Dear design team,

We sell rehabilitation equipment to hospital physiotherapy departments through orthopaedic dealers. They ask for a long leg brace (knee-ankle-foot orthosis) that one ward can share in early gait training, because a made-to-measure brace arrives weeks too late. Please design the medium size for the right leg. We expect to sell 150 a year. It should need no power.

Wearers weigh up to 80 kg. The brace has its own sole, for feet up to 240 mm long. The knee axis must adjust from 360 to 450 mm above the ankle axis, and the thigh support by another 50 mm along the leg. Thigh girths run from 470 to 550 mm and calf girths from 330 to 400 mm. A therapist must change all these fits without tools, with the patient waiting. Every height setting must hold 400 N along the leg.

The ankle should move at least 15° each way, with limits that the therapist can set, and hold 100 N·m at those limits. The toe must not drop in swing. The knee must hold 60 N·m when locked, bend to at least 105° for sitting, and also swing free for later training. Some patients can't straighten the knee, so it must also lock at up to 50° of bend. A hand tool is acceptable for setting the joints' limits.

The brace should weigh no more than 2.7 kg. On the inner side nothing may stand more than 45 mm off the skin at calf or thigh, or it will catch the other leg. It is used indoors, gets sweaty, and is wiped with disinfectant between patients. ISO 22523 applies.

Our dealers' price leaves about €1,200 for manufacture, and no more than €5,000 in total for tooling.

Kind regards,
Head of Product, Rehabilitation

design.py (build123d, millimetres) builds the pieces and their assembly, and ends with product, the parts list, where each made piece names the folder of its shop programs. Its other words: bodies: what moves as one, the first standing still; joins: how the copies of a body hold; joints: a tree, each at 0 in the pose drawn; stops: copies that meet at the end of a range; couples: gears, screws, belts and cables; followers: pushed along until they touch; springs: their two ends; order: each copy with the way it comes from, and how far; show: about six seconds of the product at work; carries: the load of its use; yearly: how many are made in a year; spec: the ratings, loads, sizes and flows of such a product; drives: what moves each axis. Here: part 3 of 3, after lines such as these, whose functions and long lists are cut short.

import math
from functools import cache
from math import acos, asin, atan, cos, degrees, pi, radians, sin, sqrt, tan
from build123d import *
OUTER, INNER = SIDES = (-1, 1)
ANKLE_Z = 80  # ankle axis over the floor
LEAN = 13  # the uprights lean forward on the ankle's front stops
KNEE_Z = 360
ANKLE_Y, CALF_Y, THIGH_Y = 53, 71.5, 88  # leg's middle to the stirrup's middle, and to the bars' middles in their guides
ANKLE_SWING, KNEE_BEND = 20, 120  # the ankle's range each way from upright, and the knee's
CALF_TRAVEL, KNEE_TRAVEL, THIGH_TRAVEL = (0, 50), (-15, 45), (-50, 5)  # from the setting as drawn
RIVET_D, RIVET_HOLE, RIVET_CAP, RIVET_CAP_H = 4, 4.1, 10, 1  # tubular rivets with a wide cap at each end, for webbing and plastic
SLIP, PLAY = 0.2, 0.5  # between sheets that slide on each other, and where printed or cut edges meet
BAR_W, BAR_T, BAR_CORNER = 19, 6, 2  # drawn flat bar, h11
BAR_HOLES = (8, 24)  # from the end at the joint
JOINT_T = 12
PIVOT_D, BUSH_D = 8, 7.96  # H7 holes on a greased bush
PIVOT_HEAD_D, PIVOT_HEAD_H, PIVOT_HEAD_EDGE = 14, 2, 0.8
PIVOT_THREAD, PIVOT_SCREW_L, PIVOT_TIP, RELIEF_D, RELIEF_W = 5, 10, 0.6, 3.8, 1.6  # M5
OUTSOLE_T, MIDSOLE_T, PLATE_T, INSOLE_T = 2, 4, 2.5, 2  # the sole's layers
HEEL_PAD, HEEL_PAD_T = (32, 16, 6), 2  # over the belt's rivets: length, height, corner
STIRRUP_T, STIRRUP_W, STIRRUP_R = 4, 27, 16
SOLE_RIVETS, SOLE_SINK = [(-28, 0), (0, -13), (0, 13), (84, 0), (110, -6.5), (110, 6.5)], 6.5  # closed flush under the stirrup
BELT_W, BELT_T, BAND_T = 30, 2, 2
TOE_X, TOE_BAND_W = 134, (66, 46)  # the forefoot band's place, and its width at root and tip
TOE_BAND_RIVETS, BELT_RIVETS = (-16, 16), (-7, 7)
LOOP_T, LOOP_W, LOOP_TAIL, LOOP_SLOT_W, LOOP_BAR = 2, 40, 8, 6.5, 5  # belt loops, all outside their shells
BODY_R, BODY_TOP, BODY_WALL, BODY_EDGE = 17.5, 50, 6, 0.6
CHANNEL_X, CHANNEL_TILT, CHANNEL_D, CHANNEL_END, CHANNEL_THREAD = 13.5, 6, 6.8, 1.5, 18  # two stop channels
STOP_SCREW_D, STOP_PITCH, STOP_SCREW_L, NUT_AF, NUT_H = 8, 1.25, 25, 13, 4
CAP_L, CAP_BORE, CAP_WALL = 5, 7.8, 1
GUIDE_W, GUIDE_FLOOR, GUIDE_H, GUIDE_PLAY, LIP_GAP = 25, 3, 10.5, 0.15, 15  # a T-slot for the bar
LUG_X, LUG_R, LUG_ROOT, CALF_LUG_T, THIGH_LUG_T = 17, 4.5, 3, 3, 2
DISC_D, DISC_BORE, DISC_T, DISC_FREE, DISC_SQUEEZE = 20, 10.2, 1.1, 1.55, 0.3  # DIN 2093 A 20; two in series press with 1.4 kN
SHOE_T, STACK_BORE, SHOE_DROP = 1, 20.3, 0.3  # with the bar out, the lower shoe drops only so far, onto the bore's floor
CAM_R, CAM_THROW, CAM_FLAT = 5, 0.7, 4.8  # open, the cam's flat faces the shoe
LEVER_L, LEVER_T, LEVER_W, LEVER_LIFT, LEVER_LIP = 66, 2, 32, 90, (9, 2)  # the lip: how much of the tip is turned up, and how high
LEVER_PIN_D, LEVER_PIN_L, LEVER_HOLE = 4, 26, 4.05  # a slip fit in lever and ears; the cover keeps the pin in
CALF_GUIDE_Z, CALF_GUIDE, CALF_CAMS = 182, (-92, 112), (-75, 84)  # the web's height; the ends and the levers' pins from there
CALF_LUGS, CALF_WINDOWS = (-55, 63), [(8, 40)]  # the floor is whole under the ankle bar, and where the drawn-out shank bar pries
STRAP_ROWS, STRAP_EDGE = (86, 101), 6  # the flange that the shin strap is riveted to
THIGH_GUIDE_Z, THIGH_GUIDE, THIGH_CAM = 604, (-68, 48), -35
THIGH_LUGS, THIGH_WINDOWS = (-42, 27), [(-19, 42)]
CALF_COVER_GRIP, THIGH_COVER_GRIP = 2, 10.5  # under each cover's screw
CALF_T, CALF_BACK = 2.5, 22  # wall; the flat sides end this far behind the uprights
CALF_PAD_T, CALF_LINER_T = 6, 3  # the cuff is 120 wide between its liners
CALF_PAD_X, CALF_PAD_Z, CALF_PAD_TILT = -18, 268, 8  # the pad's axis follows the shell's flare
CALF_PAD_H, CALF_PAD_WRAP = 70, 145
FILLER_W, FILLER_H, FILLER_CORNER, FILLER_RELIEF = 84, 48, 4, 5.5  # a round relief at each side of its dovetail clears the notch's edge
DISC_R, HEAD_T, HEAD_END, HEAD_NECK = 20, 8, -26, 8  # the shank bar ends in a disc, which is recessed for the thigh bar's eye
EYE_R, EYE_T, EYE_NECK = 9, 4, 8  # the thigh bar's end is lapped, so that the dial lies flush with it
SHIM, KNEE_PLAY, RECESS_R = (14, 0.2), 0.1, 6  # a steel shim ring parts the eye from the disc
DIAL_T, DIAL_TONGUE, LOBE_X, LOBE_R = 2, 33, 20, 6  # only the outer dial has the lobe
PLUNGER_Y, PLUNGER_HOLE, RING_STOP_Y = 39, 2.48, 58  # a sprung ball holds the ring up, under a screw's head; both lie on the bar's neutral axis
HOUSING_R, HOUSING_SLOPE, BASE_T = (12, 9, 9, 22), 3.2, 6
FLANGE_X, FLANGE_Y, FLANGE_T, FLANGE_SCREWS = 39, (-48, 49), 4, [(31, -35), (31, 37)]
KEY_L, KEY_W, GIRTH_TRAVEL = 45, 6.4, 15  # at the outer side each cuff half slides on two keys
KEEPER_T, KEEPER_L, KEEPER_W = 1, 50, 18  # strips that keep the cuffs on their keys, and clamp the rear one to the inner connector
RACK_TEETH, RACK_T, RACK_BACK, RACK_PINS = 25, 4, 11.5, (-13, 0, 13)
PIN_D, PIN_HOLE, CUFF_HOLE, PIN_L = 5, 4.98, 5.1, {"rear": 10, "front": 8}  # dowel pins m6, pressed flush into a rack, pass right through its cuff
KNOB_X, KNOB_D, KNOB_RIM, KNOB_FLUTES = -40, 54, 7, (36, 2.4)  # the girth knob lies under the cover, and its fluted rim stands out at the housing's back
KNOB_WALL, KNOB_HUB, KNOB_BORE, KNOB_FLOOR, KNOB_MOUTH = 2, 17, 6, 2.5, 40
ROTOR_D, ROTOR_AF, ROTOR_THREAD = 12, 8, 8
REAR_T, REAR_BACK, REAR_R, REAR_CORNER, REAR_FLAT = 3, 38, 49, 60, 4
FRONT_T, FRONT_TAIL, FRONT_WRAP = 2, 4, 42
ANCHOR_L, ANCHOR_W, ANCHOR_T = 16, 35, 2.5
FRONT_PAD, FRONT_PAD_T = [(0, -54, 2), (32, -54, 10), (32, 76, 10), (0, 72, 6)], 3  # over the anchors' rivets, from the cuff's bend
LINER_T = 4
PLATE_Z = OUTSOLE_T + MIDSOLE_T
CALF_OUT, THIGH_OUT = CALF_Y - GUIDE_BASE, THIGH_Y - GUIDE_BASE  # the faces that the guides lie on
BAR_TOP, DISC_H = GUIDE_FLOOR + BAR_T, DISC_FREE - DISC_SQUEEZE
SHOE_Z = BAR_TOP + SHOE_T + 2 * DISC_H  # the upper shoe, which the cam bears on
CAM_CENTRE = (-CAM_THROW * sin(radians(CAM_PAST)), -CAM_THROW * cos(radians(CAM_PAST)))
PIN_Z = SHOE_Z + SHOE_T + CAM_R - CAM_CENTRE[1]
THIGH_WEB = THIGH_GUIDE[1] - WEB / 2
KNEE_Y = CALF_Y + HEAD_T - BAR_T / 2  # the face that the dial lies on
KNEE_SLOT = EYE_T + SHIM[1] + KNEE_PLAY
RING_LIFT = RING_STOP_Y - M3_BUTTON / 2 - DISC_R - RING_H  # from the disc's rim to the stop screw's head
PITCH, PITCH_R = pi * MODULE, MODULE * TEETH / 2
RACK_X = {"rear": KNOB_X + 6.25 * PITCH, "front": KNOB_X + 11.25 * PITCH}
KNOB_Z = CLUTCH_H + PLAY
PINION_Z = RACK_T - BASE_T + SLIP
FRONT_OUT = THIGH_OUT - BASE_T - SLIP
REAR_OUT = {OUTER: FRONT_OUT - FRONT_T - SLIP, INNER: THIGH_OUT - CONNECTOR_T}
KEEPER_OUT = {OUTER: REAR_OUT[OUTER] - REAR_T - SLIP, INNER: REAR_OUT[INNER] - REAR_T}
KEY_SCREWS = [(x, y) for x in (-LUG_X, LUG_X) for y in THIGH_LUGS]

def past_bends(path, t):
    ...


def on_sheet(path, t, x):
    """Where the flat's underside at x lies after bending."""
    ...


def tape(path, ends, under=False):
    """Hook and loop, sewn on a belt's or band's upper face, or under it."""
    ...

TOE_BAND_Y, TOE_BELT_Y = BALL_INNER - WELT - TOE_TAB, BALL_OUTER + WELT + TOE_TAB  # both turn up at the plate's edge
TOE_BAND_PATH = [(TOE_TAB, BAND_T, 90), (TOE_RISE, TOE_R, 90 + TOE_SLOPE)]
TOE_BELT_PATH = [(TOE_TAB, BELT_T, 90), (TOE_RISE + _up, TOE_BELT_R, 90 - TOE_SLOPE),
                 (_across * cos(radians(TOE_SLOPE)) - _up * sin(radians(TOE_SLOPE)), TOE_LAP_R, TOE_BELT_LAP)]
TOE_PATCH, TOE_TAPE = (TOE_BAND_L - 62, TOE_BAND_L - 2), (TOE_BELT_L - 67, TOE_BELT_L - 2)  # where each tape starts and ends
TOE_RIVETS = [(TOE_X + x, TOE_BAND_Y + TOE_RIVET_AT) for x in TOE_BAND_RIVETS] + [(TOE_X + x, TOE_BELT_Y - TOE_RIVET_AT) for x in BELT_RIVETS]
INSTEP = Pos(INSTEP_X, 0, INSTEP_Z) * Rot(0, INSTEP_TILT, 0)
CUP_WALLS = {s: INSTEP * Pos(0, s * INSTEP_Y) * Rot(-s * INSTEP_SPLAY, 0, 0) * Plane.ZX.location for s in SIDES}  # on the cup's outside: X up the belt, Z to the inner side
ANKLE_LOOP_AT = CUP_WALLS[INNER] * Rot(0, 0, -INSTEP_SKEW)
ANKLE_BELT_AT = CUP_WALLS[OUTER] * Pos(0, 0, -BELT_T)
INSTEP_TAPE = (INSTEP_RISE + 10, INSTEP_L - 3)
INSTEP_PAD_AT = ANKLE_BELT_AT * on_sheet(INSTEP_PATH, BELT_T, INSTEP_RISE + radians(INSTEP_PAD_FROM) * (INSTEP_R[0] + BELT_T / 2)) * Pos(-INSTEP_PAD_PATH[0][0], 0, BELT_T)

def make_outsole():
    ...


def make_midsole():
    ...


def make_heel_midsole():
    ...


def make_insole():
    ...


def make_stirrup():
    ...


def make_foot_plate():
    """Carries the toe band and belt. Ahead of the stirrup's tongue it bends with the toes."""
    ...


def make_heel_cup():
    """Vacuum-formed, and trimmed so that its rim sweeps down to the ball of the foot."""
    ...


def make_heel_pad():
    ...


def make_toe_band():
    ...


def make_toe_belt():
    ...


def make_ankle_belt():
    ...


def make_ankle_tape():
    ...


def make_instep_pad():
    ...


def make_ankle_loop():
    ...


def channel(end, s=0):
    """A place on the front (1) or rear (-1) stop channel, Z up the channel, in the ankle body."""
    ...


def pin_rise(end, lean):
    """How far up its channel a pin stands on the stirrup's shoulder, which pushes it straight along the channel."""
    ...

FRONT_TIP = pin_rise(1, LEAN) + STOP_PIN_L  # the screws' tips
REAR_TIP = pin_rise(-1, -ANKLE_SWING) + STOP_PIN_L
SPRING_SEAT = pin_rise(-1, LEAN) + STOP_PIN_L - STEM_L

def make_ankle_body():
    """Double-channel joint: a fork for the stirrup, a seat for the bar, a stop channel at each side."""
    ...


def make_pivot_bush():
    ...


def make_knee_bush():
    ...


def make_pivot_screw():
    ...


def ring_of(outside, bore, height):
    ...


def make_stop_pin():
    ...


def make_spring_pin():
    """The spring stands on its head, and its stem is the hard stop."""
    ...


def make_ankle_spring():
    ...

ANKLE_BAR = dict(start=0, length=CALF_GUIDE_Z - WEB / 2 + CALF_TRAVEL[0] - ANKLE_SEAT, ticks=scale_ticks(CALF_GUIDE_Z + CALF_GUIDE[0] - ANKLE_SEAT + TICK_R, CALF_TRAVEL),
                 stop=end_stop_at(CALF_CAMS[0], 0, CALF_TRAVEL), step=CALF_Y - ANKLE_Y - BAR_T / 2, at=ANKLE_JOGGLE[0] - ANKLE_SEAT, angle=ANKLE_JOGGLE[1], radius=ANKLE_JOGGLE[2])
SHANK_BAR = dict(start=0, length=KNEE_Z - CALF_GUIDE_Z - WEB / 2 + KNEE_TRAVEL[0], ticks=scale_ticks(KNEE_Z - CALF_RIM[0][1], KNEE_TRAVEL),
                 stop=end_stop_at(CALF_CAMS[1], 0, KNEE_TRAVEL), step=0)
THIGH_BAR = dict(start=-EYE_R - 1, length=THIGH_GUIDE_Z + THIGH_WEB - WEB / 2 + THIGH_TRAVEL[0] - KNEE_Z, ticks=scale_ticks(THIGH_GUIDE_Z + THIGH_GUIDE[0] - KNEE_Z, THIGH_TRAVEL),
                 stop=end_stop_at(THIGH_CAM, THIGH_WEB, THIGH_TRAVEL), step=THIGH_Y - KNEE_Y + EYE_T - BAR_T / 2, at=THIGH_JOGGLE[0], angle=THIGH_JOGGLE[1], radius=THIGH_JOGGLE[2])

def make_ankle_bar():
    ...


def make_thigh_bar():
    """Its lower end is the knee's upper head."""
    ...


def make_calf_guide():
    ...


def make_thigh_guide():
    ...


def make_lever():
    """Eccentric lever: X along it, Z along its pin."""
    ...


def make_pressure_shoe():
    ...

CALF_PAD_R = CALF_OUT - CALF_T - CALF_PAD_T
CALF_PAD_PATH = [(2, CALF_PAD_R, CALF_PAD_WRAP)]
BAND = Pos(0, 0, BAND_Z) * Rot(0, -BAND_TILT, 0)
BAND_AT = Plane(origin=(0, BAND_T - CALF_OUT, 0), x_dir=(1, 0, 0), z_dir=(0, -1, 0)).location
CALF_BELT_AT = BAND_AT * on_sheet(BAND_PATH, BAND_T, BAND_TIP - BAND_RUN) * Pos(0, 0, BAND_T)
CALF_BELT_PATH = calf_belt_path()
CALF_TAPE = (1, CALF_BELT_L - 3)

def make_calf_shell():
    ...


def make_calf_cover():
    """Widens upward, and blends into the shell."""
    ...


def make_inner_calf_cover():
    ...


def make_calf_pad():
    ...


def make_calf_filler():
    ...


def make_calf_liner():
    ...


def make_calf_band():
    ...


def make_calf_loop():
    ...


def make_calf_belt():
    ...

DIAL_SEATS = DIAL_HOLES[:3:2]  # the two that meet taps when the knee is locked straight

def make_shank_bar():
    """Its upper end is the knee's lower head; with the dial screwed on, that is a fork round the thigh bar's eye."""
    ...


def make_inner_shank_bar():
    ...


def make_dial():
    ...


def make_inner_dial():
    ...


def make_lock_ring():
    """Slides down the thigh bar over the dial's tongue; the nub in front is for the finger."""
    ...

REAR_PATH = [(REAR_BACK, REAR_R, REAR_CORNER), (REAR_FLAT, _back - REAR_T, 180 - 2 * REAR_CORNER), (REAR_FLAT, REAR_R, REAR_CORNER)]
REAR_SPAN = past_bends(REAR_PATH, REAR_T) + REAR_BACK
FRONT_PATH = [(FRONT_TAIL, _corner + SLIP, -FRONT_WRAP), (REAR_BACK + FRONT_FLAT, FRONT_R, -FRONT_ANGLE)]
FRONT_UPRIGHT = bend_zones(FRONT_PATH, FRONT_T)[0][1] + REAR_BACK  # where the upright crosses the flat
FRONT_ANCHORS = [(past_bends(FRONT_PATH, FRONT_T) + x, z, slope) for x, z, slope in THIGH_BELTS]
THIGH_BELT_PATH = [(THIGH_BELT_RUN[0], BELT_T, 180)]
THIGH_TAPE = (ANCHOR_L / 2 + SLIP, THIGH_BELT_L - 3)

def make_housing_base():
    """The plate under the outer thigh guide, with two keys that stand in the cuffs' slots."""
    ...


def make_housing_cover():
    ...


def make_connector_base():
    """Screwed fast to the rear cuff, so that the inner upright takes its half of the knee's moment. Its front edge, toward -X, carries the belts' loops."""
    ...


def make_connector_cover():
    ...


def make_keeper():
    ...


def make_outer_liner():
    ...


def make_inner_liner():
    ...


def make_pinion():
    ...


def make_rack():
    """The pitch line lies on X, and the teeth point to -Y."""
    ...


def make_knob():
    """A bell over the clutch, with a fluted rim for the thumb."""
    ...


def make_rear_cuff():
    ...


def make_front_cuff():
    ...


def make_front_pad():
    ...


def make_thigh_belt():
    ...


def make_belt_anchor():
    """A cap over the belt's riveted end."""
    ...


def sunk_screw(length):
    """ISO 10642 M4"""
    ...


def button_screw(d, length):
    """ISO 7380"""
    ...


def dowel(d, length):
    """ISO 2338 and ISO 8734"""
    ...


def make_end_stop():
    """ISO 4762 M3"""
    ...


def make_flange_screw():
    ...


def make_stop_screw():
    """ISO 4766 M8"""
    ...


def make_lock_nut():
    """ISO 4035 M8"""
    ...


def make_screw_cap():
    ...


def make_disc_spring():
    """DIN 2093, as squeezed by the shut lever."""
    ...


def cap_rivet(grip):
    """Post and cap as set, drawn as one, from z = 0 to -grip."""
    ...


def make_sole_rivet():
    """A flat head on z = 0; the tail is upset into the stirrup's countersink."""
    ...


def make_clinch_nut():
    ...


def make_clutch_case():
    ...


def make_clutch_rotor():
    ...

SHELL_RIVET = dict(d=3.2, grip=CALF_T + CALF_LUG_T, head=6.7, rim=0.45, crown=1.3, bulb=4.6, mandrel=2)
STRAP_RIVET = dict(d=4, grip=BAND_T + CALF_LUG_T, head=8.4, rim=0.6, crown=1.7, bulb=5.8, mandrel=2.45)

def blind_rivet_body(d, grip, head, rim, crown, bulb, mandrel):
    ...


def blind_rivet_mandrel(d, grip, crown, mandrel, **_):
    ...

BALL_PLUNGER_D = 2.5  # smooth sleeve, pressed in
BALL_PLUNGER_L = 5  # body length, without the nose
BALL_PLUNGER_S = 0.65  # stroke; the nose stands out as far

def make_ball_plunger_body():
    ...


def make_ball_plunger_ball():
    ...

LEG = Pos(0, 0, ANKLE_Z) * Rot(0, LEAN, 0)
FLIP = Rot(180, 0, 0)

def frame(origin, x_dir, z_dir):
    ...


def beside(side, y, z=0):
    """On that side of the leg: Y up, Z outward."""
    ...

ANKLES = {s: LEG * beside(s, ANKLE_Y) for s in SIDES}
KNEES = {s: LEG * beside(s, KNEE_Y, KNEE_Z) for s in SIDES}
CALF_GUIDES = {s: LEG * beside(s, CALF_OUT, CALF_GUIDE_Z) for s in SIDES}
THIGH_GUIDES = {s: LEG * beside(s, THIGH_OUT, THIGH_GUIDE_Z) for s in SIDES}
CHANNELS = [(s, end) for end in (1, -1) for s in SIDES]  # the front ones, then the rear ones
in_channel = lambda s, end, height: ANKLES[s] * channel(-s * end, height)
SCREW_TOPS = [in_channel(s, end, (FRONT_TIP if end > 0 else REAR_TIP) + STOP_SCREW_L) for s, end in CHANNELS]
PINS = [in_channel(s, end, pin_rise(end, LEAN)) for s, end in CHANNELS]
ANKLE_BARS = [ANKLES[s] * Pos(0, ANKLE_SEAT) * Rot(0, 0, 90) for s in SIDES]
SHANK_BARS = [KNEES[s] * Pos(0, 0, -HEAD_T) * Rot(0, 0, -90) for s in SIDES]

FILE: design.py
THIGH_BARS = [KNEES[s] * Pos(0, 0, -EYE_T) * Rot(0, 0, 90) for s in SIDES]
END_STOPS = [bar * Pos(size["length"] - size["stop"], 0, size["step"] + BAR_T)
             for bars, size in ((ANKLE_BARS, ANKLE_BAR), (SHANK_BARS, SHANK_BAR), (THIGH_BARS, THIGH_BAR)) for bar in bars]  # numbered as the clamps
bar_screws = lambda bars, holes: [bar * Pos(x, 0, BAR_T) for bar in bars for x in holes]
CLAMPS = [*[CALF_GUIDES[s] * Pos(0, CALF_CAMS[0]) for s in SIDES], *[CALF_GUIDES[s] * Pos(0, CALF_CAMS[1]) * Rot(0, 0, 180) for s in SIDES],
          *[THIGH_GUIDES[s] * Pos(0, THIGH_CAM) for s in SIDES]]  # Y along the shut lever
LEVERS = [clamp * frame((0, 0, PIN_Z), (0, 1, 0), (1, 0, 0)) for clamp in CLAMPS]
DIALS = [LEG * Pos(0, s * (KNEE_Y + DIAL_T / 2), KNEE_Z) * beside(OUTER, -DIAL_T / 2) for s in SIDES]
RINGS = [LEG * Pos(0, s * (KNEE_Y + DIAL_T - BAR_T / 2), KNEE_Z + DISC_R) for s in SIDES]
PLUNGERS = bar_screws(THIGH_BARS, [PLUNGER_Y])
CALF_AXIS = LEG * Pos(CALF_PAD_X, 0, CALF_PAD_Z) * Rot(0, -CALF_PAD_TILT, 0)
CALF_PAD_AT = CALF_AXIS * Rot(0, 0, CALF_PAD_WRAP / 2 - 90) * frame((CALF_PAD_PATH[0][0], CALF_T - CALF_OUT, 0), (-1, 0, 0), (0, 1, 0))
FILLER_AT = CALF_AXIS * Pos(0, 0, CALF_PAD_H / 2 - FILLER_H)
SHELL_RIVETS, STRAP_RIVETS = ([CALF_GUIDES[s] * Pos(k * LUG_X, y, -t) * FLIP for s in SIDES for y in rows for k in SIDES] for rows, t in ((CALF_LUGS, CALF_T), (STRAP_ROWS, BAND_T)))
CALF_LINERS = [LEG * beside(OUTER, y) for y in (CALF_OUT - CALF_T - CALF_LINER_T, CALF_T - CALF_OUT)]
HOUSING_AT = THIGH_GUIDES[OUTER]
KNOB_AT = HOUSING_AT * Pos(KNOB_X, 0)
RACKS = [HOUSING_AT * Pos(RACK_X[half], 0, SLIP / 2 - BASE_T) * Rot(0, 0, turn) * Pos(0, PITCH_R) for half, turn in (("rear", 0), ("front", 180))]
REAR_AT = LEG * frame((0, -REAR_OUT[OUTER], THIGH_GUIDE_Z), (-1, 0, 0), (0, 1, 0))
FRONT_AT = LEG * beside(OUTER, FRONT_OUT - FRONT_T, THIGH_GUIDE_Z) * on_sheet(FRONT_PATH, FRONT_T, FRONT_UPRIGHT).inverse()
ANCHORS = [FRONT_AT * on_sheet(FRONT_PATH, FRONT_T, x) * Pos(0, z, FRONT_T) * Rot(0, 0, slope) for x, z, slope in FRONT_ANCHORS]
LINERS = [LEG * beside(s, KEEPER_OUT[s] - KEEPER_T, THIGH_GUIDE_Z) for s in SIDES]
KEEPERS = [liner * Pos(0, y) for liner in LINERS for y in THIGH_LUGS]
STIRRUP_AT = frame((0, -ANKLE_Y - STIRRUP_T / 2, ANKLE_Z), (0, 0, -1), (0, 1, 0))
TOE_BAND_AT = frame((TOE_X, TOE_BAND_Y, PLATE_Z - BAND_T), (0, 1, 0), (0, 0, 1))
TOE_BELT_AT = frame((TOE_X, TOE_BELT_Y, PLATE_Z - BELT_T), (0, -1, 0), (0, 0, 1))
HEEL_PADS = [CUP_WALLS[s] * Pos(0, 0, -s * (PLATE_T + HEEL_PAD_T / 2) - HEEL_PAD_T / 2) * Rot(0, 0, 90) for s in SIDES]
in_pairs = lambda roots: [root * Pos(0, y, 0) for root in roots for y in BELT_RIVETS]
GRIPS = {"Toe rivet": BELT_T + PLATE_T, "Rivet": BELT_T + PLATE_T, "Anchor rivet": FRONT_T + BELT_T + ANCHOR_T}


def copies(piece, places):
    return [place * piece for place in places]


if __name__ == "__main__":
    assembly = Compound(children=[
        Location() * make_outsole(),  # Outsole-1
        Pos(0, 0, OUTSOLE_T) * make_midsole(),  # Midsole-1
        Pos(0, 0, OUTSOLE_T) * make_heel_midsole(),  # Heel midsole-1
        Pos(0, 0, PLATE_Z) * make_foot_plate(),  # Foot plate-1
        Location() * make_heel_cup(),  # Heel cup-1
        *copies(make_heel_pad(), HEEL_PADS),  # Heel pad
        Pos(0, 0, PLATE_Z + PLATE_T) * make_insole(),  # Insole-1
        STIRRUP_AT * make_stirrup(),  # Stirrup-1
        *copies(make_sole_rivet(), [Pos(x, y, PLATE_Z + PLATE_T) for x, y in SOLE_RIVETS]),  # Sole rivet
        TOE_BAND_AT * make_toe_band(),  # Toe band-1
        TOE_BAND_AT * tape(TOE_BAND_PATH, TOE_PATCH, under=True),  # Toe patch-1
        TOE_BELT_AT * make_toe_belt(),  # Toe belt-1
        TOE_BELT_AT * tape(TOE_BELT_PATH, TOE_TAPE),  # Toe tape-1
        *copies(cap_rivet(GRIPS["Toe rivet"]), [Pos(x, y, PLATE_Z + PLATE_T) for x, y in TOE_RIVETS]),  # Toe rivet
        ANKLE_BELT_AT * make_ankle_belt(),  # Ankle belt-1
        ANKLE_BELT_AT * make_ankle_tape(),  # Ankle tape-1
        INSTEP_PAD_AT * make_instep_pad(),  # Instep pad-1
        ANKLE_LOOP_AT * make_ankle_loop(),  # Ankle loop-1
        *copies(cap_rivet(GRIPS["Rivet"]), in_pairs([ANKLE_BELT_AT * FLIP, CUP_WALLS[INNER] * Pos(0, 0, LOOP_T)])),  # Rivet
        *copies(make_ankle_body(), ANKLES.values()),  # Ankle body
        *copies(make_pivot_bush(), [ankle * FLIP * Pos(0, 0, JOINT_T / 2) for ankle in ANKLES.values()]),  # Pivot bush
        *copies(make_pivot_screw(), [pivots[s] * Pos(0, 0, z) for pivots, z in ((ANKLES, JOINT_T / 2), (KNEES, DIAL_T)) for s in SIDES]),  # Pivot screw
        *copies(make_stop_pin(), PINS[:2]),  # Stop pin
        *copies(make_spring_pin(), PINS[2:]),  # Spring pin
        *copies(make_ankle_spring(), [in_channel(s, -1, SPRING_SEAT) for s in SIDES]),  # Ankle spring
        *copies(make_stop_screw(), SCREW_TOPS),  # Stop screw
        *copies(make_lock_nut(), [in_channel(s, end, BODY_TOP) for s, end in CHANNELS]),  # Lock nut
        *copies(make_screw_cap(), SCREW_TOPS),  # Screw cap
        *copies(make_ankle_bar(), ANKLE_BARS),  # Ankle bar
        *copies(sunk_screw(12), bar_screws(ANKLE_BARS, BAR_HOLES)),  # Bar screw
        LEG * make_calf_shell(),  # Calf shell-1
        CALF_PAD_AT * make_calf_pad(),  # Calf pad-1
        FILLER_AT * make_calf_filler(),  # Calf filler-1
        *copies(make_calf_liner(), CALF_LINERS),  # Calf liner
        LEG * BAND * BAND_AT * make_calf_band(),  # Calf band-1
        LEG * BAND * beside(OUTER, -CALF_OUT) * make_calf_loop(),  # Calf loop-1
        LEG * BAND * CALF_BELT_AT * make_calf_belt(),  # Calf belt-1
        LEG * BAND * CALF_BELT_AT * tape(CALF_BELT_PATH, CALF_TAPE),  # Calf tape-1
        *copies(make_calf_guide(), CALF_GUIDES.values()),  # Calf guide
        *copies(blind_rivet_body(**SHELL_RIVET), SHELL_RIVETS),  # Blind rivet
        *copies(blind_rivet_mandrel(**SHELL_RIVET), SHELL_RIVETS),  # Rivet mandrel
        *copies(blind_rivet_body(**STRAP_RIVET), STRAP_RIVETS),  # Strap rivet
        *copies(blind_rivet_mandrel(**STRAP_RIVET), STRAP_RIVETS),  # Strap mandrel
        CALF_GUIDES[OUTER] * make_calf_cover(),  # Calf cover-1
        CALF_GUIDES[INNER] * make_inner_calf_cover(),  # Inner calf cover-1
        *copies(make_lever(), LEVERS),  # Lever
        *copies(dowel(LEVER_PIN_D, LEVER_PIN_L), [lever * Pos(0, 0, -LEVER_PIN_L / 2) for lever in LEVERS]),  # Lever pin
        *copies(make_pressure_shoe(), [clamp * Pos(0, 0, z) for z in (SHOE_Z, BAR_TOP) for clamp in CLAMPS]),  # Pressure shoe
        *copies(make_disc_spring(), [clamp * Pos(0, 0, SHOE_Z - DISC_H) * turn for turn in (Location(), FLIP) for clamp in CLAMPS]),  # Disc spring
        *copies(make_end_stop(), END_STOPS),  # End stop
        *copies(button_screw(3, 10), [g * Pos(0, 0, GUIDE_H + CALF_COVER_GRIP) for g in CALF_GUIDES.values()]),  # Cover screw
        *copies(button_screw(3, 16), [g * Pos(0, THIGH_WEB, GUIDE_H + THIGH_COVER_GRIP) for g in THIGH_GUIDES.values()]),  # Thigh cover screw
        SHANK_BARS[0] * make_shank_bar(),  # Shank bar-1
        SHANK_BARS[1] * make_inner_shank_bar(),  # Inner shank bar-1

        *copies(ring_of(SHIM[0], PIVOT_D, SHIM[1]), [knee * Pos(0, 0, -KNEE_SLOT) for knee in KNEES.values()]),  # Shim ring
        DIALS[0] * make_dial(),  # Dial-1
        DIALS[1] * make_inner_dial(),  # Inner dial-1
        *copies(button_screw(4, 8), [KNEES[s] * Pos(-s * x, y, DIAL_T) for s in SIDES for x, y in DIAL_SEATS]),  # Dial screw
        *copies(make_knee_bush(), [knee * FLIP * Pos(0, 0, HEAD_T) for knee in KNEES.values()]),  # Knee bush
        *copies(make_lock_ring(), RINGS),  # Lock ring
        *copies(make_ball_plunger_body(), PLUNGERS),  # Plunger body
        *copies(make_ball_plunger_ball(), PLUNGERS),  # Plunger ball
        *copies(make_thigh_bar(), THIGH_BARS),  # Thigh bar
        *copies(button_screw(3, 6), bar_screws(THIGH_BARS, [RING_STOP_Y])),  # Ring stop screw
        *copies(make_thigh_guide(), THIGH_GUIDES.values()),  # Thigh guide
        HOUSING_AT * make_housing_base(),  # Housing base-1
        HOUSING_AT * make_housing_cover(),  # Housing cover-1
        *copies(make_flange_screw(), [HOUSING_AT * Pos(x, y, FLANGE_T) for x, y in FLANGE_SCREWS]),  # Flange screw
        THIGH_GUIDES[INNER] * make_connector_base(),  # Connector base-1
        THIGH_GUIDES[INNER] * make_connector_cover(),  # Connector cover-1
        *copies(button_screw(3, 16), [HOUSING_AT * Pos(x, y, THIGH_LUG_T) for x, y in KEY_SCREWS]),  # Housing screw
        *copies(button_screw(3, 12), [THIGH_GUIDES[INNER] * Pos(x, y, THIGH_LUG_T) for x, y in KEY_SCREWS]),  # Connector screw
        *copies(make_keeper(), KEEPERS),  # Keeper
        *copies(make_clinch_nut(), [keeper * Pos(s * LUG_X, 0) * FLIP for keeper in KEEPERS for s in SIDES]),  # Clinch nut
        LINERS[0] * Pos(0, 0, -LINER_T) * make_outer_liner(),  # Outer liner-1
        LINERS[1] * Pos(0, 0, -LINER_T) * make_inner_liner(),  # Inner liner-1
        KNOB_AT * Pos(0, 0, PINION_Z) * make_pinion(),  # Pinion-1
        KNOB_AT * make_clutch_case(),  # Clutch case-1
        KNOB_AT * make_clutch_rotor(),  # Clutch rotor-1
        KNOB_AT * make_knob(),  # Knob-1
        KNOB_AT * Pos(0, 0, KNOB_Z + KNOB_BORE + KNOB_FLOOR) * button_screw(3, 8),  # Knob screw-1
        *copies(make_rack(), RACKS),  # Rack
        *copies(dowel(PIN_D, PIN_L["rear"]), [RACKS[0] * Pos(x, RACK_BACK / 2, RACK_T) * FLIP for x in RACK_PINS]),  # Rear rack pin
        *copies(dowel(PIN_D, PIN_L["front"]), [RACKS[1] * Pos(x, RACK_BACK / 2, RACK_T) * FLIP for x in RACK_PINS]),  # Front rack pin
        REAR_AT * make_rear_cuff(),  # Rear cuff-1
        FRONT_AT * make_front_cuff(),  # Front cuff-1
        FRONT_AT * on_sheet(FRONT_PATH, FRONT_T, past_bends(FRONT_PATH, FRONT_T)) * Pos(0, 0, -FRONT_PAD_T) * make_front_pad(),  # Front pad-1
        *copies(make_thigh_belt(), ANCHORS),  # Thigh belt
        *copies(tape(THIGH_BELT_PATH, THIGH_TAPE), ANCHORS),  # Thigh tape
        *copies(make_belt_anchor(), ANCHORS),  # Belt anchor
        *copies(cap_rivet(GRIPS["Anchor rivet"]), in_pairs([anchor * Pos(0, 0, BELT_T + ANCHOR_T) for anchor in ANCHORS])),  # Anchor rivet
    ])


# ---------------------------------------------------------------- Product
def named(piece, *numbers):
    return [f"{piece}-{n}" for n in numbers]


def run(piece, first, last):
    return named(piece, *range(first, last + 1))


def spot(place):
    return [round(v, 4) for v in place.position]


def way(place, direction=(0, 0, 1)):
    return [round(v, 6) for v in (place * Pos(direction)).position - place.position]


def made(folder, material, finish, **more):
    return {"folder": folder, "material": material, "finish": finish, **more}


def thread(d, pitch, start, end, male=False):
    return {"male": male, "d": d, "pitch": pitch, "from": list(start), "to": list(end)}


def put(names, direction=None, travel=20, **more):
    return {"put": names, **({"from": direction, "travel": travel} if direction else {}), **more}


UP, DOWN, AHEAD = way(LEG), way(LEG, (0, 0, -1)), way(LEG, (1, 0, 0))
OUTWARD, INWARD = {s: [0, s, 0] for s in SIDES}, {s: [0, -s, 0] for s in SIDES}
SIDE_NAMES = {OUTER: "outer", INNER: "inner"}
NUMBERED = list(enumerate(SIDES, 1))  # copy 1 is on the outer side
SHANK_COPIES, DIAL_COPIES = ["Shank bar-1", "Inner shank bar-1"], ["Dial-1", "Inner dial-1"]
CLAMP_NAMES = [f"{SIDE_NAMES[s]} {height}" for height in ("calf", "knee", "thigh") for s in SIDES]
CLAMP_BODIES = ["calf"] * 4 + ["thigh"] * 2
CLAMP_GUIDES = named("Calf guide", 1, 2, 1, 2) + named("Thigh guide", 1, 2)
CLAMP_BARS = named("Ankle bar", 1, 2) + SHANK_COPIES + named("Thigh bar", 1, 2)
CLAMP_COVERS = ["Calf cover-1", "Inner calf cover-1"] * 2 + ["Housing cover-1", "Connector cover-1"]
CHANNEL_NAMES = [f"{SIDE_NAMES[s]} {'front' if end > 0 else 'rear'}" for s, end in CHANNELS]
CHANNEL_PINS = named("Stop pin", 1, 2) + named("Spring pin", 1, 2)
CAM_LIFT = CAM_R - CAM_CENTRE[1] - CAM_FLAT
SCREW_TURN = 360 / STOP_PITCH  # degrees a millimetre
SCREW_BACK = SCREW_TURN * (pin_rise(1, ANKLE_SWING) - pin_rise(1, LEAN))  # opens the front stops fully
SCREW_OUT = SCREW_TURN * STOP_SCREW_L
SCREW_IN = {end: SCREW_TURN * (tip + STOP_SCREW_L - CAP_L - BODY_TOP - NUT_H) for end, tip in ((1, FRONT_TIP), (-1, REAR_TIP))}  # to 12 degrees past upright
CLUTCH = "two-way back-stop clutch (torque diode) 26 x 9, holds 4 N m"
PLUNGER = f"ball plunger {BALL_PLUNGER_D} x {BALL_PLUNGER_L}, smooth, without collar, stainless, 1.3 to 2.5 N"
SHELL_BLIND, STRAP_BLIND = "blind rivet 3.2 x 10, dome, aluminium, grip 5 to 7", "blind rivet 4 x 10, dome, aluminium, grip 5 to 6.5"
tape_length = lambda ends: {"bought": f"self-gripping hook-and-loop tape {BELT_W} x {ends[1] - ends[0]:.0f}, sew-on", "material": "fabric", "finish": "black fabric",
                            "grams": round(0.00035 * BELT_W * (ends[1] - ends[0]), 1)}
GIRTH_RATIO = radians(PITCH_R)
KNOB_TURN = GIRTH_TRAVEL / GIRTH_RATIO
levers = lambda height, angle: {f"{SIDE_NAMES[s]} {height} lever": angle for s in SIDES}
rings = lambda lift: {f"{SIDE_NAMES[s]} ring": lift for s in SIDES}
STOPS_OPEN = {f"{name} screw": SCREW_BACK for name in CHANNEL_NAMES[:2]}
BLACK_ANODISED = "#1d1d1f anodised"
CHANNEL_THREADS = [thread(STOP_SCREW_D, STOP_PITCH, spot(channel(end, BODY_TOP - CHANNEL_THREAD)), spot(channel(end, BODY_TOP))) for end in (1, -1)]

pieces = {
    "Outsole": made("outsole", "rubber", "#1c1b1a rubber"),
    "Midsole": made("midsole", "foam", "#242424 foam"),
    "Heel midsole": made("heel_midsole", "foam", "#242424 foam"),
    "Insole": made("insole", "foam", "#1a1a1a foam"),
    "Foot plate": made("foot_plate", "PP", "black plastic"),
    "Heel cup": made("heel_cup", "ABS", "black plastic"),
    "Heel pad": made("heel_pad", "foam", "#1a1a1a foam"),
    "Stirrup": made("stirrup", "stainless steel 420", "stainless steel"),
    "Toe band": made("toe_band", "PP", "white plastic"),
    "Toe belt": made("toe_belt", "fabric", "#26272b fabric"),
    "Ankle belt": made("ankle_belt", "fabric", "black fabric"),
    "Instep pad": made("instep_pad", "foam", "#1a1a1a foam"),
    "Ankle loop": made("ankle_loop", "aluminium 5052-H32", BLACK_ANODISED),
    "Ankle body": made("ankle_body", "aluminium 7075-T6", "aluminium", threads=CHANNEL_THREADS),
    "Pivot bush": made("pivot_bush", "phosphor bronze", "nickel", threads=[thread(PIVOT_THREAD, 0.8, (0, 0, -JOINT_T), (0, 0, PIVOT_HEAD_H))]),
    "Pivot screw": made("pivot_screw", "stainless steel 303", "stainless steel", threads=[thread(PIVOT_THREAD, 0.8, (0, 0, -PIVOT_SCREW_L), (0, 0, -RELIEF_W), True)]),
    "Stop pin": made("stop_pin", "stainless steel 420", "hardened steel"),
    "Spring pin": made("spring_pin", "stainless steel 420", "hardened steel"),
    "Ankle spring": made("ankle_spring", "spring steel", "blackened steel"),
    "Ankle bar": made("ankle_bar", "aluminium 7075-T6", "aluminium"),
    "Shank bar": made("shank_bar", "aluminium 7075-T6", "aluminium"),
    "Inner shank bar": made("inner_shank_bar", "aluminium 7075-T6", "aluminium"),
    "Thigh bar": made("thigh_bar", "aluminium 7075-T6", "aluminium"),
    "Calf shell": made("calf_shell", "ABS", "black plastic"),
    "Calf pad": made("calf_pad", "foam", "#1a1a1a foam"),
    "Calf filler": made("calf_filler", "foam", "#1a1a1a foam"),
    "Calf liner": made("calf_liner", "foam", "#1a1a1a foam"),
    "Calf band": made("calf_band", "PP", "white plastic"),
    "Calf loop": made("calf_loop", "aluminium 5052-H32", BLACK_ANODISED),
    "Calf belt": made("calf_belt", "fabric", "black fabric"),
    "Calf guide": made("calf_guide", "aluminium 7075-T6", BLACK_ANODISED),
    "Calf cover": made("calf_cover", "PA12", "black paint"),
    "Inner calf cover": made("inner_calf_cover", "PA12", "black paint"),
    "Lever": made("lever", "aluminium 7075-T6", BLACK_ANODISED),
    "Pressure shoe": made("pressure_shoe", "stainless spring steel 301", "stainless steel"),
    "Dial": made("dial", "stainless spring steel 301", "stainless steel"),
    "Inner dial": made("inner_dial", "stainless spring steel 301", "stainless steel"),
    "Knee bush": made("knee_bush", "phosphor bronze", "nickel", threads=[thread(PIVOT_THREAD, 0.8, (0, 0, -HEAD_T - DIAL_T), (0, 0, PIVOT_HEAD_H))]),
    "Lock ring": made("lock_ring", "stainless steel 303", "stainless steel"),
    "Thigh guide": made("thigh_guide", "aluminium 6061-T6", BLACK_ANODISED),
    "Housing base": made("housing_base", "PA12", "black plastic"),
    "Housing cover": made("housing_cover", "PA12", "black paint"),
    "Connector base": made("connector_base", "PA12", "black plastic"),
    "Connector cover": made("connector_cover", "PA12", "black paint"),
    "Keeper": made("keeper", "aluminium 5052-H32", "aluminium"),
    "Outer liner": made("outer_liner", "foam", "#101012 foam"),
    "Inner liner": made("inner_liner", "foam", "#101012 foam"),
    "Pinion": made("pinion", "stainless steel 303", "stainless steel"),
    "Knob": made("knob", "PA12", "black plastic"),
    "Rack": made("rack", "aluminium 6061-T6", "aluminium"),
    "Rear cuff": made("rear_cuff", "ABS", "black plastic"),
    "Front cuff": made("front_cuff", "PP", "white plastic"),
    "Front pad": made("front_pad", "foam", "#101012 foam"),
    "Thigh belt": made("thigh_belt", "fabric", "black fabric"),
    "Belt anchor": made("belt_anchor", "PA12", "black plastic"),
    **{name: {"bought": f"double-cap tubular rivet {RIVET_D}, flat caps {RIVET_CAP}, brass, grips {grip:g}", "material": "brass", "finish": "black paint", "grams": 0.7, "set": True}
       for name, grip in GRIPS.items()},
    "Blind rivet": {"bought": SHELL_BLIND, "material": "aluminium AlMg3.5", "finish": "black paint", "grams": 0.21, "set": True},
    "Rivet mandrel": {"bought": SHELL_BLIND, "material": "mild steel", "finish": "zinc steel", "grams": 0.26, "set": True},
    "Strap rivet": {"bought": STRAP_BLIND, "material": "aluminium AlMg3.5", "finish": "black paint", "grams": 0.38, "set": True},
    "Strap mandrel": {"bought": STRAP_BLIND, "material": "mild steel", "finish": "zinc steel", "grams": 0.43, "set": True},
    "Toe patch": tape_length(TOE_PATCH),
    "Toe tape": tape_length(TOE_TAPE),
    "Ankle tape": tape_length(INSTEP_TAPE),
    "Calf tape": tape_length(CALF_TAPE),
    "Thigh tape": tape_length(THIGH_TAPE),
    "Disc spring": {"bought": f"disc spring {DISC_D} x {DISC_BORE} x {DISC_T}, DIN 2093 series A, {DISC_FREE} free, drawn squeezed to {DISC_H:g}", "material": "spring steel 51CrV4", "finish": "phosphated, dark grey", "grams": 2.01},
    "Lever pin": {"bought": f"hardened dowel pin {LEVER_PIN_D} m6 x {LEVER_PIN_L}, stainless C1, ISO 8734", "material": "hardened stainless steel, 52 HRC", "finish": "ground steel", "grams": 2.54},
    "Rear rack pin": {"bought": f"ISO2338 {PIN_D}x{PIN_L['rear']}"},
    "Front rack pin": {"bought": f"ISO2338 {PIN_D}x{PIN_L['front']}"},
    "Stop screw": {"bought": f"slotted set screw M{STOP_SCREW_D} x {STOP_SCREW_L}, flat point, steel 22H, zinc plated, ISO 4766", "material": "steel 22H", "finish": "zinc steel", "grams": 7.5,
                   "threads": [thread(STOP_SCREW_D, STOP_PITCH, (0, 0, -STOP_SCREW_L), (0, 0, 0), True)]},
    "Lock nut": {"bought": f"ISO4035 M{STOP_SCREW_D}", "finish": "stainless steel"},
    "Screw cap": {"bought": f"thread protection cap {CAP_BORE} x {CAP_L}, soft PVC", "material": "PVC", "finish": "black plastic", "grams": 0.3, "flexible": True},
    "Bar screw": {"bought": "ISO10642 M4x12 10.9", "finish": "zinc steel"},
    "Sole rivet": {"bought": f"solid flat-head rivet {RIVET_D} x 8, head {RIVET_CAP}, soft stainless A2", "material": "stainless steel 304", "finish": "stainless steel", "grams": 1.3, "set": True},
    "Shim ring": {"bought": f"shim ring {PIVOT_D} x {SHIM[0]} x {SHIM[1]}, steel, DIN 988", "material": "steel", "finish": "steel", "grams": 0.16},
    "Ring stop screw": {"bought": "ISO7380 M3x6", "finish": "stainless steel"},
    "End stop": {"bought": "ISO4762 M3x5", "finish": "stainless steel"},
    "Dial screw": {"bought": "ISO7380 M4x8 10.9", "finish": "zinc steel"},
    "Cover screw": {"bought": "ISO7380 M3x10", "finish": "blackened steel"},
    "Thigh cover screw": {"bought": "ISO7380 M3x16", "finish": "blackened steel"},
    "Knob screw": {"bought": "ISO7380 M3x8", "finish": "blackened steel"},
    "Housing screw": {"bought": "ISO7380 M3x16 with nylon locking patch", "finish": "stainless steel"},
    "Connector screw": {"bought": "ISO7380 M3x12 with nylon locking patch", "finish": "stainless steel"},
    "Flange screw": {"bought": "TAPPING 2.9x9.5", "finish": "blackened steel"},
    "Clinch nut": {"bought": "CLINCH M3"},
    "Clutch case": {"bought": CLUTCH, "material": "steel", "finish": "zinc steel", "grams": 20},
    "Clutch rotor": {"bought": CLUTCH, "material": "steel", "finish": "hardened steel", "grams": 11,
                     "threads": [thread(3, 0.5, (0, 0, KNOB_Z + KNOB_BORE - ROTOR_THREAD), (0, 0, KNOB_Z + KNOB_BORE))]},
    "Plunger body": {"bought": PLUNGER, "material": "stainless steel 303", "finish": "stainless steel", "grams": 0.11},
    "Plunger ball": {"bought": PLUNGER, "material": "hardened stainless steel", "finish": "hardened steel", "grams": 0.03},
}

bodies = {
    "foot": ["Outsole-1", "Stirrup-1"],
    "ankle bars": [*run("Ankle body", 1, 2), *run("Pivot bush", 1, 2), *run("Pivot screw", 1, 2), *run("Ankle bar", 1, 2), *run("Bar screw", 1, 4), *run("End stop", 1, 2)],
    "calf": ["Calf shell-1", "Calf pad-1", *run("Calf liner", 1, 2), "Calf band-1", "Calf loop-1", "Calf belt-1", "Calf tape-1", *run("Calf guide", 1, 2), *CLAMP_COVERS[:2],
             *run("Blind rivet", 1, 8), *run("Rivet mandrel", 1, 8), *run("Strap rivet", 1, 8), *run("Strap mandrel", 1, 8), *run("Cover screw", 1, 2)],
    "calf filler": ["Calf filler-1"],
    "shank bars": [*SHANK_COPIES, *DIAL_COPIES, *run("Dial screw", 1, 4), *run("End stop", 3, 4), *run("Shim ring", 1, 2), *run("Knee bush", 1, 2), *run("Pivot screw", 3, 4)],
    "thigh bars": [*run("Thigh bar", 1, 2), *run("Plunger body", 1, 2), *run("Ring stop screw", 1, 2), *run("End stop", 5, 6)],
    "thigh": [*run("Thigh guide", 1, 2), "Housing base-1", "Housing cover-1", "Connector base-1", "Connector cover-1",
              *run("Flange screw", 1, 2), *run("Housing screw", 1, 4), *run("Connector screw", 1, 4), *run("Keeper", 1, 4), *run("Clinch nut", 1, 8),
              "Outer liner-1", "Inner liner-1", "Clutch case-1", *run("Thigh cover screw", 1, 2)],
    "knob": ["Clutch rotor-1", "Pinion-1", "Knob-1", "Knob screw-1"],
    "rear cuff": ["Rear cuff-1", "Rack-1", *run("Rear rack pin", 1, 3)],
    "front cuff": ["Front cuff-1", "Front pad-1", "Rack-2", *run("Front rack pin", 1, 3), *run("Thigh belt", 1, 2), *run("Thigh tape", 1, 2), *run("Belt anchor", 1, 2), *run("Anchor rivet", 1, 4)],
}
joins = [
    # the shoe's layers are bonded with polyurethane sole cement; the forefoot is stitched through, since PP takes no cement
    *[[layer, other, "glue"] for layer in ("Midsole-1", "Heel midsole-1") for other in ("Outsole-1", "Heel cup-1")],
    ["Outsole-1", "Stirrup-1", "glue"], ["Insole-1", "Heel cup-1", "glue"], *[[layer, "Foot plate-1", "sew"] for layer in ("Outsole-1", "Insole-1")],
    *[[pad, "Heel cup-1", "glue"] for pad in run("Heel pad", 1, 2)], ["Instep pad-1", "Ankle belt-1", "glue"],
    *[[f"Plunger body-{n}", f"Thigh bar-{n}", "press"] for n, _ in NUMBERED],
    *[[pad, "Calf shell-1", "glue"] for pad in ("Calf pad-1", *run("Calf liner", 1, 2))],
    *[[f"{SIDE_NAMES[s].title()} liner-1", keeper, "glue"] for n, s in NUMBERED for keeper in run("Keeper", 2 * n - 1, 2 * n)],
    ["Toe patch-1", "Toe band-1", "sew"], ["Calf belt-1", "Calf band-1", "sew"], ["Front pad-1", "Front cuff-1", "sew"],
    *[[f"{belt} tape-{n}", f"{belt} belt-{n}", "sew"] for belt, n in (("Toe", 1), ("Ankle", 1), ("Calf", 1), ("Thigh", 1), ("Thigh", 2))],
    *[[f"Clinch nut-{n}", f"Keeper-{(n + 1) // 2}", "press"] for n in range(1, 9)],
    *[[f"{body}-{n}", f"{mandrel}-{n}", "crimp"] for body, mandrel in (("Blind rivet", "Rivet mandrel"), ("Strap rivet", "Strap mandrel")) for n in range(1, 9)],
    *[[f"Screw cap-{n}", f"Stop screw-{n}", "press"] for n in range(1, 5)],
    *[[pin, f"Rack-{n}", "press"] for n, half in ((1, "Rear"), (2, "Front")) for pin in run(f"{half} rack pin", 1, 3)],
]
joints = [
    {"name": "ankle", "type": "hinge", "on": "foot", "moves": "ankle bars", "at": spot(LEG), "axis": [0, 1, 0], "range": [-ANKLE_SWING - LEAN, ANKLE_SWING - LEAN],
     "after": STOPS_OPEN, "holds_by": ["Spring pin-1", "Stirrup-1"]},  # the wearer's leg swings it; the sprung rear pins press it onto the front stops
    {"name": "calf height", "type": "slide", "on": "ankle bars", "moves": "calf", "at": spot(CLAMPS[0]), "axis": UP, "range": CALF_TRAVEL,
     "after": levers("calf", LEVER_LIFT), "holds_by": ["Ankle bar-1", "Calf guide-1"]},
    # the filler's dovetail stands on the floor of the calf pad's notch, and is lifted out along it
    {"name": "calf filler", "type": "slide", "on": "calf", "moves": "calf filler", "at": spot(FILLER_AT * Pos(-CALF_PAD_R, 0, FILLER_H / 2)), "axis": way(FILLER_AT),
     "range": [0, FILLER_H], "loose": True},
    {"name": "knee height", "type": "slide", "on": "calf", "moves": "shank bars", "at": spot(CLAMPS[2]), "axis": UP, "range": KNEE_TRAVEL,
     "after": levers("knee", LEVER_LIFT), "holds_by": ["Shank bar-1", "Calf guide-1"]},
    {"name": "knee", "type": "hinge", "on": "shank bars", "moves": "thigh bars", "at": spot(LEG * Pos(0, 0, KNEE_Z)), "axis": [0, -1, 0], "range": [0, KNEE_BEND],
     "after": rings(RING_LIFT), "holds_by": ["Lock ring-1", "Dial-1"]},
    {"name": "thigh height", "type": "slide", "on": "thigh bars", "moves": "thigh", "at": spot(CLAMPS[4]), "axis": UP, "range": THIGH_TRAVEL,
     "after": levers("thigh", LEVER_LIFT), "holds_by": ["Thigh bar-1", "Thigh guide-1"]},
    {"name": "girth knob", "type": "hinge", "on": "thigh", "moves": "knob", "at": spot(KNOB_AT), "axis": [0, 1, 0], "range": [0, KNOB_TURN],
     "holds_by": ["Clutch case-1", "Clutch rotor-1"]},
    # the rear cuff's outer end slides, its inner end is screwed fast, and its back bends between them, with about 30 N
    {"name": "rear cuff", "type": "slide", "on": "thigh", "moves": "rear cuff", "at": spot(REAR_AT * on_sheet(REAR_PATH, REAR_T, REAR_SPAN / 2) * Pos(0, 0, REAR_T / 2)), "axis": AHEAD,
     "range": [0, GIRTH_TRAVEL], "flexes": "Rear cuff-1"},
    {"name": "front cuff", "type": "slide", "on": "thigh", "moves": "front cuff", "at": spot(RACKS[1]), "axis": AHEAD, "range": [-GIRTH_TRAVEL, 0]},
]
stops = [
    {"joint": "ankle", "at": ANKLE_SWING - LEAN, "between": ["Stop pin-1", "Stop screw-1"]},
    {"joint": "ankle", "at": -ANKLE_SWING - LEAN, "between": ["Spring pin-1", "Stop screw-3"]},
    {"joint": "calf height", "at": CALF_TRAVEL[0], "between": ["Ankle bar-1", "Calf guide-1"]},
    {"joint": "knee height", "at": KNEE_TRAVEL[0], "between": ["Shank bar-1", "Calf guide-1"]},
    {"joint": "thigh height", "at": THIGH_TRAVEL[0], "between": ["Thigh bar-1", "Thigh guide-1"]},
    *[{"joint": f"{height} height", "at": travel[1], "between": [f"End stop-{n}", f"Pressure shoe-{n + 6}"]}
      for n, height, travel in ((1, "calf", CALF_TRAVEL), (3, "knee", KNEE_TRAVEL), (5, "thigh", THIGH_TRAVEL))],
    {"joint": "knee", "at": 0, "between": ["Thigh bar-1", "Shank bar-1"]},
    {"joint": "knee", "at": KNEE_BEND, "between": ["Thigh bar-1", "Shank bar-1"]},
    {"joint": "girth knob", "at": 0, "between": ["Front cuff-1", "Housing base-1"]},
    {"joint": "girth knob", "at": KNOB_TURN, "between": ["Front cuff-1", "Housing base-1"]},
]
followers, springs = [], []

for n, (name, body) in enumerate(zip(CLAMP_NAMES, CLAMP_BODIES), 1):
    lever, shoe, lower = f"{name} lever", f"{name} shoe", f"{name} lower shoe"
    bodies |= {lever: [f"Lever-{n}"], shoe: [f"Pressure shoe-{n}", f"Disc spring-{n}"], lower: [f"Pressure shoe-{n + 6}", f"Disc spring-{n + 6}"]}
    bodies[body] += [f"Lever pin-{n}"]
    springs += [{"copy": f"Disc spring-{n}", "from": [lower, spot(CLAMPS[n - 1] * Pos(0, 0, SHOE_Z - DISC_H))], "to": [shoe, spot(CLAMPS[n - 1] * Pos(0, 0, SHOE_Z))]}]
    joints += [{"name": lever, "type": "hinge", "on": body, "moves": lever, "at": spot(LEVERS[n - 1]), "axis": way(LEVERS[n - 1]), "range": [0, LEVER_LIFT],
                "holds_by": [f"Lever-{n}", f"Pressure shoe-{n}"]},
               *[{"name": disc, "type": "slide", "on": body, "moves": disc, "at": spot(CLAMPS[n - 1] * Pos(0, 0, z)), "axis": way(CLAMPS[n - 1]), "range": travel}
                 for disc, z, travel in ((shoe, SHOE_Z, [-0.05, CAM_LIFT + 0.05]), (lower, BAR_TOP, [-SHOE_DROP, SHOE_DROP]))]]
    stops += [{"joint": lever, "at": angle, "between": [f"Lever-{n}", other[n - 1]]} for angle, other in ((0, CLAMP_GUIDES), (LEVER_LIFT, CLAMP_COVERS))]
    followers += [{"joint": shoe, "between": [f"Pressure shoe-{n}", f"Lever-{n}"], "toward": 1},
                  {"joint": lower, "between": [f"Pressure shoe-{n + 6}", CLAMP_BARS[n - 1]], "toward": -1}]

for n, (name, (s, end)) in enumerate(zip(CHANNEL_NAMES, CHANNELS), 1):
    pin, rises = f"{name} pin", sorted(pin_rise(end, k * (ANKLE_SWING + 3)) - pin_rise(end, LEAN) for k in SIDES)
    bodies[pin] = [CHANNEL_PINS[n - 1]]
    joints += [{"name": pin, "type": "slide", "on": "ankle bars", "moves": pin, "at": spot(PINS[n - 1]), "axis": way(PINS[n - 1]), "range": rises}]
    followers += [{"joint": pin, "between": [CHANNEL_PINS[n - 1], "Stirrup-1"], "toward": -1}]
    screw, nut, seat = f"{name} screw", f"{name} nut", f"Ankle body-{SIDES.index(s) + 1}"
    bodies |= {screw: [f"Stop screw-{n}", f"Screw cap-{n}"], nut: [f"Lock nut-{n}"]}
    on_thread = {"type": "screw", "at": spot(SCREW_TOPS[n - 1]), "axis": way(PINS[n - 1]), "pitch": STOP_PITCH, "holds_by": [f"Lock nut-{n}", seat]}
    joints += [{"name": screw, "on": "ankle bars", "moves": screw, **on_thread, "range": [-SCREW_IN[end], SCREW_OUT], "comes_out": True,
                "after": {nut: SCREW_IN[end]} | ({"ankle": -2 * LEAN} if end > 0 else {})},
               {"name": nut, "on": screw, "moves": nut, **on_thread, "range": [0, SCREW_IN[end]]}]
    stops += [{"joint": joint, "at": at, "between": [f"Lock nut-{n}", other]}
              for joint, at, other in ((screw, -SCREW_IN[end], seat), (nut, 0, seat), (nut, SCREW_IN[end], f"Screw cap-{n}"))]
    if end < 0:
        bodies[pin] += [f"Ankle spring-{n - 2}"]
        springs += [{"copy": f"Ankle spring-{n - 2}", "from": [pin, spot(in_channel(s, end, SPRING_SEAT))], "to": [screw, spot(in_channel(s, end, REAR_TIP))]}]

for n, s in NUMBERED:
    ring, detent = f"{SIDE_NAMES[s]} ring", f"{SIDE_NAMES[s]} detent"
    bodies |= {ring: [f"Lock ring-{n}"], detent: [f"Plunger ball-{n}"]}
    joints += [{"name": ring, "type": "slide", "on": "thigh bars", "moves": ring, "at": spot(RINGS[n - 1]), "axis": UP, "range": [0, RING_LIFT],
                "holds_by": [f"Plunger ball-{n}", f"Lock ring-{n}"]},
               {"name": detent, "type": "slide", "on": "thigh bars", "moves": detent, "at": spot(PLUNGERS[n - 1]), "axis": INWARD[s], "range": [0, BALL_PLUNGER_S]}]
    stops += [{"joint": ring, "at": 0, "between": [f"Lock ring-{n}", SHANK_COPIES[n - 1]]}, {"joint": ring, "at": RING_LIFT, "between": [f"Lock ring-{n}", f"Ring stop screw-{n}"]}]
    followers += [{"joint": detent, "between": [f"Plunger ball-{n}", f"Lock ring-{n}"], "toward": -1}]


def clamp_steps(numbers, s, cover_screw):
    """Spring stacks, levers, pins and cover of one guide."""
    stack = [put([f"{piece}-{n + below}" for n in numbers], OUTWARD[s]) for piece, below in (("Pressure shoe", 6), ("Disc spring", 6), ("Disc spring", 0), ("Pressure shoe", 0))]
    return [*stack, put(named("Lever", *numbers), OUTWARD[s]), put(named("Lever pin", *numbers), AHEAD, 50),
            put([CLAMP_COVERS[numbers[0] - 1]], OUTWARD[s], 40), put([cover_screw], OUTWARD[s])]


def ankle_steps(n, s):
    loading = [put([piece], way(PINS[k - 1]), 55) for k in (n, n + 2)
               for piece in (CHANNEL_PINS[k - 1], *[f"Ankle spring-{n}"] * (k > 2), f"Stop screw-{k}", f"Lock nut-{k}", f"Screw cap-{k}")]
    return [put([f"Ankle body-{n}"], UP, 30), put([f"Pivot bush-{n}"], INWARD[s]), put([f"Pivot screw-{n}"], OUTWARD[s]),
            put([f"Ankle bar-{n}"], OUTWARD[s]), put(named("Bar screw", 2 * n - 1, 2 * n), OUTWARD[s]), *loading]


def blind_rivets(body, mandrel, n, s):
    return [put([f"{body}-{k}", f"{mandrel}-{k}"], INWARD[s]) for k in range(4 * n - 3, 4 * n + 1)]


def knee_steps(n, s):
    return {"group": f"{SIDE_NAMES[s]} upright", "steps": [
        put([f"Thigh bar-{n}"]), put([f"Plunger body-{n}", f"Plunger ball-{n}"], OUTWARD[s]), put([f"Ring stop screw-{n}"], OUTWARD[s]),
        put([f"Lock ring-{n}"], DOWN, 50), put([f"Shim ring-{n}"], INWARD[s]), put([SHANK_COPIES[n - 1]], INWARD[s]),
        put([DIAL_COPIES[n - 1]], DOWN, 60), put([f"Knee bush-{n}"], INWARD[s]),
        put(run("Dial screw", 2 * n - 1, 2 * n), OUTWARD[s]), put([f"Pivot screw-{n + 2}"], OUTWARD[s])]}


def keeper_steps(n, s):
    return {"group": f"keeper {n}", "steps": [put([f"Keeper-{n}"]), put(run("Clinch nut", 2 * n - 1, 2 * n), INWARD[s])]}


def threaded(*names):
    return [put([name], in_place="threaded") for name in names]


Z_UP, Z_DOWN = [0, 0, 1], [0, 0, -1]
order = [
    {"group": "shoe", "steps": [
        put(["Heel cup-1"]), put(["Ankle loop-1"], way(ANKLE_LOOP_AT), 30), put(run("Rivet", 3, 4), way(ANKLE_LOOP_AT)),
        *threaded("Ankle belt-1", "Ankle tape-1"), put(run("Rivet", 1, 2), way(ANKLE_BELT_AT, Z_DOWN)),
        put(["Instep pad-1"], way(INSTEP, (1, 0, 0)), 50), *[put([f"Heel pad-{n}"], way(CUP_WALLS[s], (0, 0, -s))) for n, s in NUMBERED],
        put(["Stirrup-1"], Z_DOWN, 100), put(run("Sole rivet", 1, 4), Z_UP), put(["Foot plate-1"], Z_UP), put(run("Sole rivet", 5, 6), Z_UP),
        put(["Toe band-1"], OUTWARD[INNER], 90), put(["Toe patch-1"], Z_UP), *threaded("Toe belt-1", "Toe tape-1"), put(run("Toe rivet", 1, 4), Z_DOWN)]},
    put(["Outsole-1"]), put(["Midsole-1", "Heel midsole-1"], Z_UP), put(["@shoe"], Z_UP), put(["Insole-1"], path=[[0, 0, 8], [280, 0, 0]]),
    *[step for n, s in NUMBERED for step in ankle_steps(n, s)],
    {"group": "calf", "steps": [
        put(["Calf shell-1"]), put(["Calf pad-1"], AHEAD, 120),
        *[step for n, s in NUMBERED for step in (put([f"Calf guide-{n}"], OUTWARD[s]), *blind_rivets("Blind rivet", "Rivet mandrel", n, s))],
        *[step for (n, s), end in zip(NUMBERED, ("Calf band-1", "Calf loop-1")) for step in (put([end], INWARD[s]), *blind_rivets("Strap rivet", "Strap mandrel", n, s))],
        *[put([f"Calf liner-{n}"], INWARD[s]) for n, s in NUMBERED], *threaded("Calf belt-1", "Calf tape-1")]},
    put(["@calf"], UP, 120),
    put(["Calf filler-1"], way(FILLER_AT), 60),
    *[step for n, s in NUMBERED for step in (knee_steps(n, s), put([f"@{SIDE_NAMES[s]} upright"], UP, 130))],
    *[step for n, s in NUMBERED for step in (put(named("End stop", n, n + 2), OUTWARD[s]), *clamp_steps((n, n + 2), s, f"Cover screw-{n}"))],
    {"group": "front cuff", "steps": [
        put(["Front cuff-1"]), put(run("Thigh belt", 1, 2), way(ANCHORS[0])), *threaded(*run("Thigh tape", 1, 2)), put(run("Belt anchor", 1, 2), way(ANCHORS[0])),
        put(run("Anchor rivet", 1, 4), way(ANCHORS[0])), put(["Front pad-1"], way(ANCHORS[0], Z_DOWN))]},
    *[keeper_steps(k, s) for n, s in NUMBERED for k in (2 * n - 1, 2 * n)],
    *[{"group": f"{half.lower()} rack", "steps": [put([f"Rack-{n}"]), put(run(f"{half} rack pin", 1, 3), INWARD[OUTER])]} for n, half in ((1, "Rear"), (2, "Front"))],
    {"group": "thigh", "steps": [
        put(["Housing base-1"]), put(["Pinion-1"], INWARD[OUTER], 30), put(["@rear rack"], INWARD[OUTER]), put(["@front rack"], INWARD[OUTER]),
        put(["@front cuff"], INWARD[OUTER]), put(["Rear cuff-1"], INWARD[OUTER]), *[put([f"@keeper {n}"], INWARD[OUTER]) for n in (1, 2)],
        put(["Thigh guide-1"], OUTWARD[OUTER]), put(run("Housing screw", 1, 4), OUTWARD[OUTER]),
        put(["Connector base-1"], OUTWARD[INNER]), *[put([f"@keeper {n}"], INWARD[INNER]) for n in (3, 4)], put(["Thigh guide-2"], OUTWARD[INNER]), put(run("Connector screw", 1, 4), OUTWARD[INNER]),
        *[put([f"{SIDE_NAMES[s].title()} liner-1"], INWARD[s]) for s in SIDES],
        put(["Clutch case-1", "Clutch rotor-1"], OUTWARD[OUTER]), put(["Knob-1"], OUTWARD[OUTER]), put(["Knob screw-1"], OUTWARD[OUTER])]},
    put(["@thigh"], UP, 140),
    *[step for n, s in NUMBERED for step in (put([f"End stop-{n + 4}"], OUTWARD[s]), *clamp_steps((n + 4,), s, f"Thigh cover screw-{n}"))],
    put(run("Flange screw", 1, 2), OUTWARD[OUTER]),
]

# The brace is passive: it has no drive, supply, board or cable.
# Housing and connector screws pass through the rear cuff; they go in dry, and their nylon patch locks them.
# The pivots, stop pins, cams and racks are greased, and every other machine screw but the four stop screws is set with thread locker
# The shells' trimmed edges are scraped round by hand
product = {
    "name": "Adjustable knee-ankle-foot orthosis, medium, right",
    "yearly": 150,
    "pieces": pieces,
    "bodies": bodies,
    "joins": joins,
    "joints": joints,
    "stops": stops,
    "drives": [],  # the wearer moves ankle and knee; all else is set by hand
    "couples": [{"follows": "rear cuff", "drive": "girth knob", "ratio": GIRTH_RATIO, "between": ["Rack-1", "Pinion-1"]},
                {"follows": "front cuff", "drive": "girth knob", "ratio": -GIRTH_RATIO, "between": ["Rack-2", "Pinion-1"]}],
    "followers": followers,
    "springs": springs,
    "order": order,
    "show": [
        {"move": levers("calf", LEVER_LIFT) | levers("knee", LEVER_LIFT) | levers("thigh", LEVER_LIFT), "seconds": 0.6},
        {"move": {"calf height": 25, "knee height": 30, "thigh height": -30, "girth knob": KNOB_TURN}, "seconds": 1.2},
        {"move": levers("calf", 0) | levers("knee", 0) | levers("thigh", 0), "seconds": 0.6},
        {"move": {"ankle": -22}, "seconds": 0.8},
        {"move": {"ankle": -8} | rings(RING_LIFT), "seconds": 0.6},
        {"move": {"ankle": 0, "knee": 65}, "seconds": 1},
        {"move": {"knee": 0}, "seconds": 1},
        {"move": rings(0), "seconds": 0.3},
    ],
    "carries": [{"on": ["Insole-1"], "newtons": 800}],
    "spec": {
        "grams": 2200,
        "loads": [{"joint": "knee", "newton_metres": 60}, {"joint": "ankle", "newton_metres": 100},
                  *[{"joint": f"{height} height", "newtons": 400} for height in ("calf", "knee", "thigh")]],
    },
}
